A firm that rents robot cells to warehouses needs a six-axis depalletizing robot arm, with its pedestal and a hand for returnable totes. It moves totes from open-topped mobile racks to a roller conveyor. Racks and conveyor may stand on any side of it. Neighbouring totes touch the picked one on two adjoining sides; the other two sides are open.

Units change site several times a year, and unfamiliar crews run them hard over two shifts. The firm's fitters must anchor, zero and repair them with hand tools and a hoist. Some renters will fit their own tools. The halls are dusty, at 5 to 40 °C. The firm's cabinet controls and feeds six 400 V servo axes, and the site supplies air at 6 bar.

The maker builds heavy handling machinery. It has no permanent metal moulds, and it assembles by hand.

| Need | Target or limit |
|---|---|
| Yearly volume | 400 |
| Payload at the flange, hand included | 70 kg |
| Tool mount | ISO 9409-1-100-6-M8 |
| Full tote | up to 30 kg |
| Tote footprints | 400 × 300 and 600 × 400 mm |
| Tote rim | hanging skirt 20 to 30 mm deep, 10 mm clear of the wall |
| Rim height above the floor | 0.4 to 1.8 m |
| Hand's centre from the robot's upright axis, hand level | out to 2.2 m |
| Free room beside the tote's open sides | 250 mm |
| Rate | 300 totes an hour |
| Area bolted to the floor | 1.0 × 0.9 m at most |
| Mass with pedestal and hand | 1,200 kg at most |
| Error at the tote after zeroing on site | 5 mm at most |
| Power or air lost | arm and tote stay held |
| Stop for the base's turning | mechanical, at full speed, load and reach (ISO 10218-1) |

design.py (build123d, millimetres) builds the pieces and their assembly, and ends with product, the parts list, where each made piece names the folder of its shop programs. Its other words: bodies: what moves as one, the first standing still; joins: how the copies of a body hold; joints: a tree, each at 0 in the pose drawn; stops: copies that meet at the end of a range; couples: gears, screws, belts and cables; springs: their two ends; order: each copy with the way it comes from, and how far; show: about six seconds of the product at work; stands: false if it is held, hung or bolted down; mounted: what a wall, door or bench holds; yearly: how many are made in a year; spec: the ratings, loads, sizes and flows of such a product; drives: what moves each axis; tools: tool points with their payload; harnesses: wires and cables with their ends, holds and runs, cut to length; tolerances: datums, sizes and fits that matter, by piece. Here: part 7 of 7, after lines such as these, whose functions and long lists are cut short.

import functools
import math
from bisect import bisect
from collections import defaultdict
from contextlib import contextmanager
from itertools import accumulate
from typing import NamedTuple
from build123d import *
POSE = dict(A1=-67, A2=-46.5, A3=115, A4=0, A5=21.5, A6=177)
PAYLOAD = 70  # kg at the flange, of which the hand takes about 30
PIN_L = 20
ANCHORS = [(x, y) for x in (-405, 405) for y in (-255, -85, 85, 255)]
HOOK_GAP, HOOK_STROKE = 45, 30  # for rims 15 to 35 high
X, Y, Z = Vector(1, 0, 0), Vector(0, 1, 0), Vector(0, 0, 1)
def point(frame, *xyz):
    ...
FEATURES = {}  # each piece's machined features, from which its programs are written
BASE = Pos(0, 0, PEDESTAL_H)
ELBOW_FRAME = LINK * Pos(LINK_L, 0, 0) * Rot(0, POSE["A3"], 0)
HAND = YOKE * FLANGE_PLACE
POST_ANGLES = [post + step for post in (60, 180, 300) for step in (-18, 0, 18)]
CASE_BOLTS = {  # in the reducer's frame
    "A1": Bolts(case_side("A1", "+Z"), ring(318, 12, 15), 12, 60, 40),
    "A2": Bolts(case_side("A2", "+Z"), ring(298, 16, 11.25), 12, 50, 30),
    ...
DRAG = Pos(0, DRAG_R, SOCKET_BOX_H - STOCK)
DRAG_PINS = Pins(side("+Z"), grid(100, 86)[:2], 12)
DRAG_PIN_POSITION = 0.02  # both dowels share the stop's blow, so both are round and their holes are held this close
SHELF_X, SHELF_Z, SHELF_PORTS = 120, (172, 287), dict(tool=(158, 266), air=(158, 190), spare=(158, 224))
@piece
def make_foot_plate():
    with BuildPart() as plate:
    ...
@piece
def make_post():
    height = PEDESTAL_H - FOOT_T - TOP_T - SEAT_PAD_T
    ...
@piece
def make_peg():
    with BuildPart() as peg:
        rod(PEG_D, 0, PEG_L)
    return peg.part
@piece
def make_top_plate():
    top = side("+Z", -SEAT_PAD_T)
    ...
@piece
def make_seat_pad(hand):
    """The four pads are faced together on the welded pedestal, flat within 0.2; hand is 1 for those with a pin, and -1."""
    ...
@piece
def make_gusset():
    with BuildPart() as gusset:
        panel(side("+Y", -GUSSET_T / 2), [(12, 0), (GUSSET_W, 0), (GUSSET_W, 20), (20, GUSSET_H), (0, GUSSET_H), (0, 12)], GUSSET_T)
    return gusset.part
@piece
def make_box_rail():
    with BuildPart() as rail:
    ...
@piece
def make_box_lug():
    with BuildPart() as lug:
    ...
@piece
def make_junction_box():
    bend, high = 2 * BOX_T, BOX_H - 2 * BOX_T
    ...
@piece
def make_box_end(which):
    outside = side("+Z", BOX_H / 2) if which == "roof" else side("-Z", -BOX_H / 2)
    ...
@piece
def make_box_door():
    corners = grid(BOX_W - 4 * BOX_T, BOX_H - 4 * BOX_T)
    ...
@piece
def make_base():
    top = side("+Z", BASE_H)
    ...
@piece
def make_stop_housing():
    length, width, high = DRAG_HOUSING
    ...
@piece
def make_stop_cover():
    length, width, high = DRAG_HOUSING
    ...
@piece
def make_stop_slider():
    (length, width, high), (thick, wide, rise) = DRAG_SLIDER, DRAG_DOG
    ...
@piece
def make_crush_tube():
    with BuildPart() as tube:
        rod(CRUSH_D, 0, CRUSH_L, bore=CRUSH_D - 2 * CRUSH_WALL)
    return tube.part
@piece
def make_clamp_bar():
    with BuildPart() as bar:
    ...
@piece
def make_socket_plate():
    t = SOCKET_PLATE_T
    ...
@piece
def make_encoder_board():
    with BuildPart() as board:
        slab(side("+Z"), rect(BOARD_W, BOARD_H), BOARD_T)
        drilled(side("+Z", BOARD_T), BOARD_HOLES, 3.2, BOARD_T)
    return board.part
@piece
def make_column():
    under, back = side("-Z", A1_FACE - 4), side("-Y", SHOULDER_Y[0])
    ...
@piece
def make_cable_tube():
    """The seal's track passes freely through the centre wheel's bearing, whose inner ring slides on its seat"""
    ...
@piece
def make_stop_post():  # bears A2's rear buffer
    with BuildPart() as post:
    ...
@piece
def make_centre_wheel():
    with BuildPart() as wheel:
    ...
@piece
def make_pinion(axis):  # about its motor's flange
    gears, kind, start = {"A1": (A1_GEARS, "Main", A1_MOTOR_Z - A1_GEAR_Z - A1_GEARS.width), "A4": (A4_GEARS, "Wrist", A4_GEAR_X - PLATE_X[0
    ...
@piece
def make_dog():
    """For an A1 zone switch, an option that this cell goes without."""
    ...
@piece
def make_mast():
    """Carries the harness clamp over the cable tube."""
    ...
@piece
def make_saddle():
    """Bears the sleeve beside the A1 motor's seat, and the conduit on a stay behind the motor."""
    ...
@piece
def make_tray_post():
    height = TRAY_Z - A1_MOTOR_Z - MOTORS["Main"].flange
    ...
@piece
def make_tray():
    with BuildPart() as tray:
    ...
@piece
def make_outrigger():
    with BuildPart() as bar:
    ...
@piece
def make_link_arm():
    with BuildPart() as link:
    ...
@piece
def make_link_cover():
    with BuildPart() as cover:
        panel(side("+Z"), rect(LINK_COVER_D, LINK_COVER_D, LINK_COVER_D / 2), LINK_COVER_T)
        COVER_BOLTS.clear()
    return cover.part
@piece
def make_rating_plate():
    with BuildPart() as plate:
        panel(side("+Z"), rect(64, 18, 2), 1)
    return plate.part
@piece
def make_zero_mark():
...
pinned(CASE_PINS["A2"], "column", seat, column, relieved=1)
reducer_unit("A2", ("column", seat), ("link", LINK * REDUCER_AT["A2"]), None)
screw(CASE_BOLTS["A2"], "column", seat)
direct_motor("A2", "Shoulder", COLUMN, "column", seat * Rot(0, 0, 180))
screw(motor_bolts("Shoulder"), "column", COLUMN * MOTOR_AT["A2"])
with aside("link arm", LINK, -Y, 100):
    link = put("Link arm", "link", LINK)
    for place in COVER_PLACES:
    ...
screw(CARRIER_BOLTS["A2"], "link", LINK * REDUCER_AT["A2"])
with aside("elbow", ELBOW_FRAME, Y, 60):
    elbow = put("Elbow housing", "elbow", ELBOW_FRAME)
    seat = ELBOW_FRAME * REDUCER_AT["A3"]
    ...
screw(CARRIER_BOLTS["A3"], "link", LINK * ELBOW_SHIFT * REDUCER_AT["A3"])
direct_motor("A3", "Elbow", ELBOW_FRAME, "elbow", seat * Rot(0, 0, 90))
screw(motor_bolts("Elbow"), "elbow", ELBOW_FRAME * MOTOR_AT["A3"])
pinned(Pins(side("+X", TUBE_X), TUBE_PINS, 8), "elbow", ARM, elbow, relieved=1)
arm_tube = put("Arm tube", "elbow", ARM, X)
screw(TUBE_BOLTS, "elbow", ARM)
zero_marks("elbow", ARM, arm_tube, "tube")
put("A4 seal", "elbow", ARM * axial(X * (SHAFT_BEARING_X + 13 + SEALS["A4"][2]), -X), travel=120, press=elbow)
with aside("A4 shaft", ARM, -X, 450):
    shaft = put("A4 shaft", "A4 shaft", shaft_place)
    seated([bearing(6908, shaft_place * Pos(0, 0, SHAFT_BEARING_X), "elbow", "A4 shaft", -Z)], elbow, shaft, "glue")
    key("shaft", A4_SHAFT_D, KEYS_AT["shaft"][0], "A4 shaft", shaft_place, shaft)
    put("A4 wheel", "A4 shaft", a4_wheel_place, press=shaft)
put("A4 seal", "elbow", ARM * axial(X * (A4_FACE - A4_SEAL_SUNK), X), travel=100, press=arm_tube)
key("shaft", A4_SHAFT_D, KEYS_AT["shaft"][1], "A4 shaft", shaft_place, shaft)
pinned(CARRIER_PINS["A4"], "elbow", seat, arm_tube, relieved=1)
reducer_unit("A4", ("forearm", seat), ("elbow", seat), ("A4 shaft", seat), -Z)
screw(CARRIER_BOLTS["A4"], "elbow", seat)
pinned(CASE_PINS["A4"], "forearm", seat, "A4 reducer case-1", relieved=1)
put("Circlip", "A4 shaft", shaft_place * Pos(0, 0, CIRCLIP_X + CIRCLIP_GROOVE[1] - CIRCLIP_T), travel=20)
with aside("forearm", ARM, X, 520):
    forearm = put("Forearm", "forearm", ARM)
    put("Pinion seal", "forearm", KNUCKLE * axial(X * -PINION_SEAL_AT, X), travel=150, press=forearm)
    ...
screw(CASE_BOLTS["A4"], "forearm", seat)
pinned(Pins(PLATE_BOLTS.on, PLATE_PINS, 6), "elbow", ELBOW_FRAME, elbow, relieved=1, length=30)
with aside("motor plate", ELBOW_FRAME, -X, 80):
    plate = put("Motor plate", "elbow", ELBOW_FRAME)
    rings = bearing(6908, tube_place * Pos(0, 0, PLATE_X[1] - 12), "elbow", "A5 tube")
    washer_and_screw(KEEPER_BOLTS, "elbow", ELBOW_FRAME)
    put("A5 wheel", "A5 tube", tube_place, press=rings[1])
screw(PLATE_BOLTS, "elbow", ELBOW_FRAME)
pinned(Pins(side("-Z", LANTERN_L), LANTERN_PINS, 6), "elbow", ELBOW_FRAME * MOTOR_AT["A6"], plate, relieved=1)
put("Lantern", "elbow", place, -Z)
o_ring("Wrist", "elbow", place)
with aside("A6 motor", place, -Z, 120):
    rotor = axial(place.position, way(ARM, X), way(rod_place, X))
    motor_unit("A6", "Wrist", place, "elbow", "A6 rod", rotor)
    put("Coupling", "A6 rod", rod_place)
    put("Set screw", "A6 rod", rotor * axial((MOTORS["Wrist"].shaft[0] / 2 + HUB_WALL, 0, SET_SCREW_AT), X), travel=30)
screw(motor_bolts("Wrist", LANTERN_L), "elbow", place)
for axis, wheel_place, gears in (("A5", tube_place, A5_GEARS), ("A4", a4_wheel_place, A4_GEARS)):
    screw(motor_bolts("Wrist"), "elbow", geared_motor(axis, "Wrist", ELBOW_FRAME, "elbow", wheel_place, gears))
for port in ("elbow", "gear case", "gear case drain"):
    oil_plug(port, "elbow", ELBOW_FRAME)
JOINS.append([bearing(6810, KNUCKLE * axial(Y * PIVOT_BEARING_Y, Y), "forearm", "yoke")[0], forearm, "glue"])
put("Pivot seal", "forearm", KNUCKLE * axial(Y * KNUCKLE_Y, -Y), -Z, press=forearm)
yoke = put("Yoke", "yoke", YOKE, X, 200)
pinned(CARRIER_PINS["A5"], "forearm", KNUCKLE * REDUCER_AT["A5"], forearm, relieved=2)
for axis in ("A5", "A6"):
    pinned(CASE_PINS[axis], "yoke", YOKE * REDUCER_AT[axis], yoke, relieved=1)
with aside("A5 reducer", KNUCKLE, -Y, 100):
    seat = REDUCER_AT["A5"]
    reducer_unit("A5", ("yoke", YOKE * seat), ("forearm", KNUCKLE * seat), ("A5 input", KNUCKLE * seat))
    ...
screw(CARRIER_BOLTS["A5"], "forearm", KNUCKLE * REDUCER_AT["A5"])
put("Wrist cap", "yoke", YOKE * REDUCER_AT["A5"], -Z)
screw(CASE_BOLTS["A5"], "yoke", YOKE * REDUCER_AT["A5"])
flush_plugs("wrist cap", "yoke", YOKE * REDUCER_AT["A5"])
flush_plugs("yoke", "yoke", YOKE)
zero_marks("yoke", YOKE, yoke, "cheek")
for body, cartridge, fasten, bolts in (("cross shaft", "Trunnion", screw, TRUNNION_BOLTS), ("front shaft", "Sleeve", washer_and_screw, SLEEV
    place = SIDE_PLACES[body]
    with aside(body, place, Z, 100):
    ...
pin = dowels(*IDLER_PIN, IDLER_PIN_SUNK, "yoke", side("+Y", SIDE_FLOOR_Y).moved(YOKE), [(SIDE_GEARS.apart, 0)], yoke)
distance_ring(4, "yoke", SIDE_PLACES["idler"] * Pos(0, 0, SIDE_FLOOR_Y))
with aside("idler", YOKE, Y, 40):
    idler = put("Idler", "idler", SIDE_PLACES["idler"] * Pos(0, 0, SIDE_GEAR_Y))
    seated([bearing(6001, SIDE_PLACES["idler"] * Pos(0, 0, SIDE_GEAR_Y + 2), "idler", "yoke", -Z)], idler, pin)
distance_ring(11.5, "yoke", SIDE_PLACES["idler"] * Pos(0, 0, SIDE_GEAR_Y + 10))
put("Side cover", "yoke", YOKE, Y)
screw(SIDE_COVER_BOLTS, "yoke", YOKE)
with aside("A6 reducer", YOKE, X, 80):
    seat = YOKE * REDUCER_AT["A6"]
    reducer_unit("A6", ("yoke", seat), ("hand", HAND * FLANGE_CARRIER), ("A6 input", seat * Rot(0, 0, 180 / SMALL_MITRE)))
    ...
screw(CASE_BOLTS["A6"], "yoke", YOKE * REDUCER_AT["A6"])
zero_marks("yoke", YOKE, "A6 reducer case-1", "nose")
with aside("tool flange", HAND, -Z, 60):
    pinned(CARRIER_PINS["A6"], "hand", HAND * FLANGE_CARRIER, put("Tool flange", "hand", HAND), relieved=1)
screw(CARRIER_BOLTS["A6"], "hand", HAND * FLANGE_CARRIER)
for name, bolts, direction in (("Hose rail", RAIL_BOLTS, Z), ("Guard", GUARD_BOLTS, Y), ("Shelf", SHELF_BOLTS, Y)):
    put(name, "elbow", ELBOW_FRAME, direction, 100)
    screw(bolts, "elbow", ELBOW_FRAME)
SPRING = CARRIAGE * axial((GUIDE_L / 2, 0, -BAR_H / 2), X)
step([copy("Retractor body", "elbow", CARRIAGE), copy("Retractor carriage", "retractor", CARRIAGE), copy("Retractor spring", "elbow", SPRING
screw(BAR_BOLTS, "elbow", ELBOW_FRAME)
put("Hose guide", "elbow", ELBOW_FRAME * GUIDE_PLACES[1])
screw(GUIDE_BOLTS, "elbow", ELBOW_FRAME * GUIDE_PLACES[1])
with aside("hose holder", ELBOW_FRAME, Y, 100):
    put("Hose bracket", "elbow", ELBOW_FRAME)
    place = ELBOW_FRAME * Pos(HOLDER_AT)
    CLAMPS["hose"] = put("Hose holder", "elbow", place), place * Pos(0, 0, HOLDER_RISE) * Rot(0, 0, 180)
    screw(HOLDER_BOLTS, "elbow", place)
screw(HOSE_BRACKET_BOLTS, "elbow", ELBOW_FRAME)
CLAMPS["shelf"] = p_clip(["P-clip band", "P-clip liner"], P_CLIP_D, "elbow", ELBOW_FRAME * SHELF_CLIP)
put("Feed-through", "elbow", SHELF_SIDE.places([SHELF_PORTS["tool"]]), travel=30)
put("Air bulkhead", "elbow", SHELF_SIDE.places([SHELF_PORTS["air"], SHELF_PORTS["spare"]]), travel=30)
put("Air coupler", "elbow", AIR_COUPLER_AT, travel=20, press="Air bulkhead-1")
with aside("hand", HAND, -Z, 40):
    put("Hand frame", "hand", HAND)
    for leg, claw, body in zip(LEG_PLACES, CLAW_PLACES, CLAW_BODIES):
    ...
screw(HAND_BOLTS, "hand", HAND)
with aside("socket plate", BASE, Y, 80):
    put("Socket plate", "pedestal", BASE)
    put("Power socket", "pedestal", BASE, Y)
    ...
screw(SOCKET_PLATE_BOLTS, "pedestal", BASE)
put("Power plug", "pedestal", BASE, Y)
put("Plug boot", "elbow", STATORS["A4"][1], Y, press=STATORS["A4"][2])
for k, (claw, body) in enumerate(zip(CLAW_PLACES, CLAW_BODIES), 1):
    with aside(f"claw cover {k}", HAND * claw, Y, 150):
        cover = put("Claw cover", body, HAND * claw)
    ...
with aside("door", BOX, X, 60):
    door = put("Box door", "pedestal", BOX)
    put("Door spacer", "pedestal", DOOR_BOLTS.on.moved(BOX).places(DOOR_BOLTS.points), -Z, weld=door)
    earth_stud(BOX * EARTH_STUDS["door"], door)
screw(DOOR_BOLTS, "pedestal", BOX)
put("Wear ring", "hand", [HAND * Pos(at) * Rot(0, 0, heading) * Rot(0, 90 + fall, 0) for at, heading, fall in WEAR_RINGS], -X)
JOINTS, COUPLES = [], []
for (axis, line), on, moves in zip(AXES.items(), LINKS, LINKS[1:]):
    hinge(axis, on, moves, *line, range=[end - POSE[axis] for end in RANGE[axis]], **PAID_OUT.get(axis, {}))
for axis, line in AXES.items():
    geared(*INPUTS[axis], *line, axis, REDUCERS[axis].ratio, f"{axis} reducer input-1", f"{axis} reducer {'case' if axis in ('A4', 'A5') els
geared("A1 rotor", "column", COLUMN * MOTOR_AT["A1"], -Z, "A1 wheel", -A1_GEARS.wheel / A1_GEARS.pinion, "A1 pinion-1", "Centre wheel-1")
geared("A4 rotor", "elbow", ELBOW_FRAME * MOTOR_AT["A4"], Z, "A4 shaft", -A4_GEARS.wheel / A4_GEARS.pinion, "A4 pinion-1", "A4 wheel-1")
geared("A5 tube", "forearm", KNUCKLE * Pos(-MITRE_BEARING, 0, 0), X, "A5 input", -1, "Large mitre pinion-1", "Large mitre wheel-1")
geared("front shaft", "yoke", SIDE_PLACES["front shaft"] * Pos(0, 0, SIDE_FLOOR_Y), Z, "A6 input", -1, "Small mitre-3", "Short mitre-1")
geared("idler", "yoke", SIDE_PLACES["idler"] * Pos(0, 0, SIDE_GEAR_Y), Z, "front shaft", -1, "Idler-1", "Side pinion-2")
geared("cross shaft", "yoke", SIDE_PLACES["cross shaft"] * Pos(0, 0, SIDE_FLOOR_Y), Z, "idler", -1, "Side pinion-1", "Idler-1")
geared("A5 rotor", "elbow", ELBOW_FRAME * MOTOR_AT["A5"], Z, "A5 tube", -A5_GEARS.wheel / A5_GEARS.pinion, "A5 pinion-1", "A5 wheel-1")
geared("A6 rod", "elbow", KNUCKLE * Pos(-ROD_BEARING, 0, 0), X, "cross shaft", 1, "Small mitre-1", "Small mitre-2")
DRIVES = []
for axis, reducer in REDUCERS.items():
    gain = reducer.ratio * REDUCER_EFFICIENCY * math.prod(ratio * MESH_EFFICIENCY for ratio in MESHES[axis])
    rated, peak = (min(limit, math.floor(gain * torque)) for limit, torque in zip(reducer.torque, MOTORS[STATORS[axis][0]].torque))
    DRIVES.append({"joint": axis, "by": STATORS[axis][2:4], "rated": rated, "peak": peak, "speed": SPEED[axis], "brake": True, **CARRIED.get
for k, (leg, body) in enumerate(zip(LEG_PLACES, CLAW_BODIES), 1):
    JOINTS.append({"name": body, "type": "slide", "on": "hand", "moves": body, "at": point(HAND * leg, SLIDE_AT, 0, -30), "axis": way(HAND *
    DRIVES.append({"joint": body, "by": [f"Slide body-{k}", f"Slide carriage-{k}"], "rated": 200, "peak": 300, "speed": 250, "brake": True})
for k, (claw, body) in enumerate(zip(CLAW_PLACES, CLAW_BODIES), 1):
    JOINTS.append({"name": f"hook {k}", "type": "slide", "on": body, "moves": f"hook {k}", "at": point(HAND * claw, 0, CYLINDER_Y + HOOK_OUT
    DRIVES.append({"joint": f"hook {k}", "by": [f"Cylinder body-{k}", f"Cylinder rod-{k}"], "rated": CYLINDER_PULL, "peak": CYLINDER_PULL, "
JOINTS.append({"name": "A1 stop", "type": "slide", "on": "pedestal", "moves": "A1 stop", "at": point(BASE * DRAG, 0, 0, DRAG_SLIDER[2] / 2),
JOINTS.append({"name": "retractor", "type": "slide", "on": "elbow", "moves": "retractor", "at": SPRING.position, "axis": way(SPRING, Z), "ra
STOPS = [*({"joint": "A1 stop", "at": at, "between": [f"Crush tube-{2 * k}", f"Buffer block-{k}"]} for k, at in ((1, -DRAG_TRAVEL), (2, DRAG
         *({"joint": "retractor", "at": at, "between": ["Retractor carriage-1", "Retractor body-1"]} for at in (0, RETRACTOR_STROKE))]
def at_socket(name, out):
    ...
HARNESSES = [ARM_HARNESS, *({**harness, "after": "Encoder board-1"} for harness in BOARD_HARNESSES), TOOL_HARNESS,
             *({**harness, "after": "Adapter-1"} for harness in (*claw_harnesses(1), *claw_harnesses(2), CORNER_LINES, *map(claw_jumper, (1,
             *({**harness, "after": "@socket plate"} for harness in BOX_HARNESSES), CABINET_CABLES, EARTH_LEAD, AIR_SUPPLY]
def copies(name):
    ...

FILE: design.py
def threads(name):
    make, *size = SHAPES[name]
    return [{"male": f["kind"] == "stud", "d": f["d"], "pitch": f["pitch"], "from": f["on"].at(*p), "to": f["on"].at(*p, -f["depth"])}
            for f in FEATURES.get((make.__name__, *size), []) if f["kind"] in ("thread", "stud") for p in f["points"]]


def hooks(lift):
    return {f"hook {k}": lift for k in (1, 2, 3)}


if __name__ == "__main__":
    assembly = Compound(children=[
        *copies("Foot plate"),  # Foot plate
        *copies("Post"),  # Post
        *copies("Gusset"),  # Gusset
        *copies("Top plate"),  # Top plate
        *copies("Pinned seat pad"),  # Pinned seat pad
        *copies("Plain seat pad"),  # Plain seat pad
        *copies("Peg"),  # Peg
        *copies("Box rail"),  # Box rail
        *copies("Box lug"),  # Box lug
        *copies("Junction box"),  # Junction box
        *copies("Box roof"),  # Box roof
        *copies("Box floor"),  # Box floor
        *copies("Box door"),  # Box door
        *copies("Base"),  # Base
        *copies("Stop housing"),  # Stop housing
        *copies("Stop slider"),  # Stop slider
        *copies("Stop cover"),  # Stop cover
        *copies("Crush tube"),  # Crush tube
        *copies("Clamp bar"),  # Clamp bar
        *copies("Socket plate"),  # Socket plate
        *copies("Encoder board"),  # Encoder board
        *copies("Column"),  # Column
        *copies("Cable tube"),  # Cable tube
        *copies("Stop post"),  # Stop post
        *copies("Centre wheel"),  # Centre wheel
        *copies("A1 pinion"),  # A1 pinion
        *copies("A4 pinion"),  # A4 pinion
        *copies("A5 pinion"),  # A5 pinion
        *copies("Dog"),  # Dog
        *copies("Mast"),  # Mast
        *copies("Saddle"),  # Saddle
        *copies("Tray post"),  # Tray post
        *copies("Tray"),  # Tray
        *copies("Outrigger"),  # Outrigger
        *copies("Link arm"),  # Link arm
        *copies("Link cover"),  # Link cover
        *copies("Zero mark"),  # Zero mark
        *copies("Rating plate"),  # Rating plate
        *copies("Elbow housing"),  # Elbow housing
        *copies("Motor plate"),  # Motor plate
        *copies("Lantern"),  # Lantern
        *copies("Arm tube"),  # Arm tube
        *copies("A4 shaft"),  # A4 shaft
        *copies("A4 wheel"),  # A4 wheel
        *copies("A5 wheel"),  # A5 wheel
        *copies("A5 tube"),  # A5 tube
        *copies("A6 rod"),  # A6 rod
        *copies("Partition"),  # Partition
        *copies("Coupling"),  # Coupling
        *copies("Forearm"),  # Forearm
        *copies("Yoke"),  # Yoke
        *copies("Side cover"),  # Side cover
        *copies("Wrist cap"),  # Wrist cap
        *copies("Trunnion"),  # Trunnion
        *copies("Sleeve"),  # Sleeve
        *copies("Side pinion"),  # Side pinion
        *copies("Idler"),  # Idler
        *copies("Tool flange"),  # Tool flange
        *copies("Stay"),  # Stay
        *copies("Hose rail"),  # Hose rail
        *copies("Hose bracket"),  # Hose bracket
        *copies("Shelf"),  # Shelf
        *copies("Guard"),  # Guard
        *copies("Adapter"),  # Adapter
        *copies("Hand frame"),  # Hand frame
        *copies("Hood"),  # Hood
        *copies("Hood wall"),  # Hood wall
        *copies("Boom"),  # Boom
        *copies("Corner block"),  # Corner block
        *copies("Chain tray"),  # Chain tray
        *copies("Claw arm"),  # Claw arm
        *copies("Corner arm"),  # Corner arm
        *copies("Back plate"),  # Back plate
        *copies("Finger plate"),  # Finger plate
        *copies("Jaw"),  # Jaw
        *copies("Finger rod"),  # Finger rod
        *copies("Finger"),  # Finger
        *copies("Finger tip"),  # Finger tip
        *copies("Corner tip"),  # Corner tip
        *copies("Skirt"),  # Skirt
        *copies("Skirt side"),  # Skirt side
        *copies("Apron"),  # Apron
        *copies("Claw cover"),  # Claw cover
        *copies("Claw cheek"),  # Claw cheek
        *copies("Main motor stator"),  # Main motor stator
        *copies("Main motor rotor"),  # Main motor rotor
        *copies("Main motor brake"),  # Main motor brake
        *copies("Main motor encoder"),  # Main motor encoder
        *copies("Shoulder motor stator"),  # Shoulder motor stator
        *copies("Shoulder motor rotor"),  # Shoulder motor rotor
        *copies("Shoulder motor brake"),  # Shoulder motor brake
        *copies("Shoulder motor encoder"),  # Shoulder motor encoder
        *copies("Elbow motor stator"),  # Elbow motor stator
        *copies("Elbow motor rotor"),  # Elbow motor rotor
        *copies("Elbow motor brake"),  # Elbow motor brake
        *copies("Elbow motor encoder"),  # Elbow motor encoder
        *copies("Wrist motor stator"),  # Wrist motor stator
        *copies("Wrist motor rotor"),  # Wrist motor rotor
        *copies("Wrist motor brake"),  # Wrist motor brake
        *copies("Wrist motor encoder"),  # Wrist motor encoder
        *copies("A1 reducer case"),  # A1 reducer case
        *copies("A1 reducer carrier"),  # A1 reducer carrier
        *copies("A1 reducer main bearing"),  # A1 reducer main bearing
        *copies("A1 reducer cycloid disc"),  # A1 reducer cycloid disc
        *copies("A1 reducer crankshaft"),  # A1 reducer crankshaft
        *copies("A1 reducer input"),  # A1 reducer input
        *copies("A2 reducer case"),  # A2 reducer case
        *copies("A2 reducer carrier"),  # A2 reducer carrier
        *copies("A2 reducer main bearing"),  # A2 reducer main bearing
        *copies("A2 reducer cycloid disc"),  # A2 reducer cycloid disc
        *copies("A2 reducer crankshaft"),  # A2 reducer crankshaft
        *copies("A2 reducer input"),  # A2 reducer input
        *copies("A3 reducer case"),  # A3 reducer case
        *copies("A3 reducer carrier"),  # A3 reducer carrier
        *copies("A3 reducer main bearing"),  # A3 reducer main bearing
        *copies("A3 reducer cycloid disc"),  # A3 reducer cycloid disc
        *copies("A3 reducer crankshaft"),  # A3 reducer crankshaft
        *copies("A3 reducer input"),  # A3 reducer input
        *copies("A4 reducer case"),  # A4 reducer case
        *copies("A4 reducer carrier"),  # A4 reducer carrier
        *copies("A4 reducer main bearing"),  # A4 reducer main bearing
        *copies("A4 reducer cycloid disc"),  # A4 reducer cycloid disc
        *copies("A4 reducer crankshaft"),  # A4 reducer crankshaft
        *copies("A4 reducer input"),  # A4 reducer input
        *copies("A5 reducer case"),  # A5 reducer case
        *copies("A5 reducer carrier"),  # A5 reducer carrier
        *copies("A5 reducer main bearing"),  # A5 reducer main bearing
        *copies("A5 reducer cycloid disc"),  # A5 reducer cycloid disc
        *copies("A5 reducer crankshaft"),  # A5 reducer crankshaft
        *copies("A5 reducer input"),  # A5 reducer input
        *copies("A6 reducer case"),  # A6 reducer case
        *copies("A6 reducer carrier"),  # A6 reducer carrier
        *copies("A6 reducer main bearing"),  # A6 reducer main bearing
        *copies("A6 reducer cycloid disc"),  # A6 reducer cycloid disc
        *copies("A6 reducer crankshaft"),  # A6 reducer crankshaft
        *copies("A6 reducer input"),  # A6 reducer input
        *copies("Large mitre pinion"),  # Large mitre pinion
        *copies("Large mitre wheel"),  # Large mitre wheel
        *copies("Small mitre"),  # Small mitre
        *copies("Short mitre"),  # Short mitre
        *copies("Bearing 6001 inner"),  # Bearing 6001 inner
        *copies("Bearing 6001 outer"),  # Bearing 6001 outer
        *copies("Bearing 6701 inner"),  # Bearing 6701 inner
        *copies("Bearing 6701 outer"),  # Bearing 6701 outer
        *copies("Bearing 6804 inner"),  # Bearing 6804 inner
        *copies("Bearing 6804 outer"),  # Bearing 6804 outer
        *copies("Bearing 6805 inner"),  # Bearing 6805 inner
        *copies("Bearing 6805 outer"),  # Bearing 6805 outer
        *copies("Bearing 6810 inner"),  # Bearing 6810 inner
        *copies("Bearing 6810 outer"),  # Bearing 6810 outer
        *copies("Bearing 6816 inner"),  # Bearing 6816 inner
        *copies("Bearing 6816 outer"),  # Bearing 6816 outer
        *copies("Bearing 6908 inner"),  # Bearing 6908 inner
        *copies("Bearing 6908 outer"),  # Bearing 6908 outer
        *copies("Bearing 16008 inner"),  # Bearing 16008 inner
        *copies("Bearing 16008 outer"),  # Bearing 16008 outer
        *copies("Bearing 6701 jacket"),  # Bearing 6701 jacket
        *copies("Key 8x22"),  # Key 8x22
        *copies("Key 5x18"),  # Key 5x18
        *copies("Key 4x16"),  # Key 4x16
        *copies("Key 5x14"),  # Key 5x14
        *copies("Key 6x16"),  # Key 6x16
        *copies("Key 4x9"),  # Key 4x9
        *copies("Anchor"),  # Anchor
        *copies("Nut M20"),  # Nut M20
        *copies("Nut M6"),  # Nut M6
        *copies("Earth stud"),  # Earth stud
        *copies("Lock washer M6"),  # Lock washer M6
        *copies("Lock washer M8"),  # Lock washer M8
        *copies("Spring pin"),  # Spring pin
        *copies("Thrust ring"),  # Thrust ring
        *copies("Circlip"),  # Circlip
        *copies("End washer M4"),  # End washer M4
        *copies("End washer M5"),  # End washer M5
        *copies("End washer M6"),  # End washer M6
        *copies("End washer M12"),  # End washer M12
        *copies("Strut"),  # Strut
        *copies("Cylinder spacer"),  # Cylinder spacer
        *copies("Set screw"),  # Set screw
        *copies("Diamond pin"),  # Diamond pin
        *copies("Diamond pin 8"),  # Diamond pin 8
        *copies("Diamond pin 6"),  # Diamond pin 6
        *copies("Guide bush"),  # Guide bush
        *copies("Rim pad"),  # Rim pad
        *copies("Throttle"),  # Throttle
        *copies("Door spacer"),  # Door spacer
        *copies("Washer M20"),  # Washer M20
        *copies("Stud M12"),  # Stud M12
        *copies("Clinch nut"),  # Clinch nut
        *copies("Slot nut"),  # Slot nut
        *copies("Stand-off"),  # Stand-off
        *copies("Tip spacer"),  # Tip spacer
        *copies("Spacer"),  # Spacer
        *copies("A1 seal"),  # A1 seal
        *copies("A4 seal"),  # A4 seal
        *copies("A5 seal"),  # A5 seal
        *copies("A6 seal"),  # A6 seal
        *copies("Pivot seal"),  # Pivot seal
        *copies("Pinion seal"),  # Pinion seal
        *copies("Rod seal"),  # Rod seal
        *copies("Flush plug"),  # Flush plug
        *copies("Shoulder buffer"),  # Shoulder buffer
        *copies("Post buffer"),  # Post buffer
        *copies("Elbow buffer"),  # Elbow buffer
        *copies("Buffer block"),  # Buffer block
        *copies("Rail cap"),  # Rail cap
        *copies("End cap"),  # End cap
        *copies("Oil plug"),  # Oil plug
        *copies("Power socket"),  # Power socket
        *copies("Power plug"),  # Power plug
        *copies("Cell holder"),  # Cell holder
        *copies("Round socket"),  # Round socket
        *copies("Brake socket"),  # Brake socket
        *copies("Data socket"),  # Data socket
        *copies("Feed-through"),  # Feed-through
        *copies("Air bulkhead"),  # Air bulkhead
        *copies("Gland"),  # Gland
        *copies("Wide gland"),  # Wide gland
        *copies("Gland nut"),  # Gland nut
        *copies("Louvre"),  # Louvre
        *copies("Blind grommet"),  # Blind grommet
        *copies("Power supply"),  # Power supply
        *copies("Safety relay"),  # Safety relay
        *copies("Terminal block"),  # Terminal block
        *copies("Cable boot"),  # Cable boot
        *copies("Cable tie"),  # Cable tie
        *copies("Cable sleeve"),  # Cable sleeve
        *copies("Tie mount"),  # Tie mount
        *copies("P-clip band"),  # P-clip band
        *copies("P-clip liner"),  # P-clip liner
        *copies("P-clip 32"),  # P-clip 32
        *copies("Energy chain"),  # Energy chain
        *copies("Chain end"),  # Chain end
        *copies("Bundle clamp"),  # Bundle clamp
        *copies("Trunk clamp"),  # Trunk clamp
        *copies("Saddle clamp"),  # Saddle clamp
        *copies("Hose holder"),  # Hose holder
        *copies("Plug boot"),  # Plug boot
        *copies("Wear ring"),  # Wear ring
        *copies("Air coupler"),  # Air coupler
        *copies("Hose guide"),  # Hose guide
        *copies("Swivel clamp"),  # Swivel clamp
        *copies("Retractor body"),  # Retractor body
        *copies("Retractor carriage"),  # Retractor carriage
        *copies("Retractor spring"),  # Retractor spring
        *copies("Slide body"),  # Slide body
        *copies("Slide motor"),  # Slide motor
        *copies("Slide carriage"),  # Slide carriage
        *copies("Cylinder body"),  # Cylinder body
        *copies("Cylinder rod"),  # Cylinder rod
        *copies("Valve block"),  # Valve block
        *copies("Screw M6x30"),  # Screw M6x30
        *copies("Button screw M6x12"),  # Button screw M6x12
        *copies("Screw M4x8"),  # Screw M4x8
        *copies("Dowel 12x40"),  # Dowel 12x40
        *copies("Screw M6x16"),  # Screw M6x16
        *copies("Button screw M6x16"),  # Button screw M6x16
        *copies("Screw M20x65"),  # Screw M20x65
        *copies("Screw M8x20"),  # Screw M8x20
        *copies("Dowel 12x20"),  # Dowel 12x20
        *copies("Screw M12x55"),  # Screw M12x55
        *copies("Screw M12x60"),  # Screw M12x60
        *copies("Screw M12x80"),  # Screw M12x80
        *copies("O-ring 125"),  # O-ring 125
        *copies("Screw M12x35"),  # Screw M12x35
        *copies("Screw M12x40"),  # Screw M12x40
        *copies("Screw M12x25"),  # Screw M12x25
        *copies("Screw M8x8"),  # Screw M8x8
        *copies("Button screw M5x6"),  # Button screw M5x6
        *copies("Screw M12x50"),  # Screw M12x50
        *copies("Screw M16x50"),  # Screw M16x50
        *copies("Screw M10x45"),  # Screw M10x45
        *copies("Button screw M6x8"),  # Button screw M6x8
        *copies("Dowel 8x20"),  # Dowel 8x20
        *copies("Screw M10x65"),  # Screw M10x65
        *copies("Screw M8x65"),  # Screw M8x65
        *copies("Dowel 6x20"),  # Dowel 6x20
        *copies("Shim 62"),  # Shim 62
        *copies("Shim 32"),  # Shim 32
        *copies("Screw M6x55"),  # Screw M6x55
        *copies("Dowel 6x30"),  # Dowel 6x30
        *copies("Button screw M4x12"),  # Button screw M4x12
        *copies("Screw M6x25"),  # Screw M6x25
        *copies("O-ring 95"),  # O-ring 95
        *copies("Screw M6x80"),  # Screw M6x80
        *copies("Screw M5x16"),  # Screw M5x16
        *copies("Shim 68"),  # Shim 68
        *copies("Screw M6x40"),  # Screw M6x40
        *copies("Distance ring 9"),  # Distance ring 9
        *copies("Shim 18"),  # Shim 18
        *copies("Dowel 12x30"),  # Dowel 12x30
        *copies("Distance ring 4"),  # Distance ring 4
        *copies("Distance ring 11.5"),  # Distance ring 11.5
        *copies("Screw M5x25"),  # Screw M5x25
        *copies("Screw M8x55"),  # Screw M8x55
        *copies("Button screw M5x8"),  # Button screw M5x8
        *copies("Screw M6x20"),  # Screw M6x20
        *copies("Button screw M5x20"),  # Button screw M5x20
        *copies("Button screw M4x16"),  # Button screw M4x16
        *copies("Screw M6x14"),  # Screw M6x14
        *copies("Screw M6x65"),  # Screw M6x65
        *copies("Screw M6x35"),  # Screw M6x35
        *copies("Screw M6x60"),  # Screw M6x60
        *copies("Screw M8x130"),  # Screw M8x130
        *copies("Button screw M4x8"),  # Button screw M4x8
        *copies("Screw M6x100"),  # Screw M6x100
        *copies("Dowel 8x50"),  # Dowel 8x50
        *copies("Screw M6x10"),  # Screw M6x10
        *copies("Screw M3x8"),  # Screw M3x8
    ])

product = {
    "name": "Six-axis depalletizing robot",
    "yearly": 400,
    "pieces": {name: {**entry, **({"threads": threads(name)} if threads(name) and "material" in entry else {})} for name, entry in PIECES.items()},
    "bodies": BODIES,
    "joins": JOINS,
    "joints": JOINTS,
    "couples": COUPLES,
    "stops": STOPS,
    "springs": [{"copy": "Retractor spring-1", "from": ["retractor", SPRING.position], "to": ["elbow", point(SPRING, 0, 0, SPRING_L)]}],
    "drives": DRIVES,
    "tools": [{"on": "Tool flange-1", "at": HAND.position, "payload_kg": PAYLOAD}],
    "harnesses": HARNESSES,
    "tolerances": {name: {"features": [{"at": pins.on.at(*p, depth), "size": "H7", "position": DRAG_PIN_POSITION} for p in pins.points]}
                   for name, pins, depth in (("Base", DRAG_PINS.moved(DRAG), -PIN_L / 4), ("Stop housing", DRAG_PINS, PIN_L / 4))},
    "order": ORDER[0],
    "stands": False,
    "mounted": ["Foot plate-1", *(f"Anchor-{k + 1}" for k in range(len(ANCHORS)))],
    "show": [
        {"move": {"front slide": -90, "side slide": -60}, "seconds": 0.5},
        {"move": hooks(HOOK_STROKE), "seconds": 0.3},
        {"move": {"A2": -16, "A3": -6, "A5": 22}, "seconds": 1},
        {"move": {"A1": 67, "A4": -12, "A6": 30}, "seconds": 1.4},
        {"move": {"A2": -4, "A3": 14, "A4": 0, "A5": -10}, "seconds": 1},
        {"move": hooks(0), "seconds": 0.3},
        {"move": {"A1": 30, "A2": -16, "A3": -6, "A5": 22, "A6": 10}, "seconds": 0.9},
        {"move": {**dict.fromkeys(POSE, 0), "front slide": 0, "side slide": 0}, "seconds": 0.9},
    ],
    # As estimates, 650 kg of arm, 310 kg of pedestal and 37 kg of hand and hose rail
    "spec": {"grams": 997000, "volts": 400, "mates": [["Tool flange-1", "PCD 100"]],
             "loads": [{"on": tip, "newtons": 250, "way": -Z} for tip in ("Finger tip-1", "Finger tip-2", "Corner tip-1")],  # the most that one hook takes of a full tote
             "flows": [{"of": "air", "bar": 6, "in": point(BASE, at_socket("air", 10)), "out": point(ELBOW_FRAME, SHELF_X + 10, *SHELF_PORTS["air"]), "bore": 5}]},
}
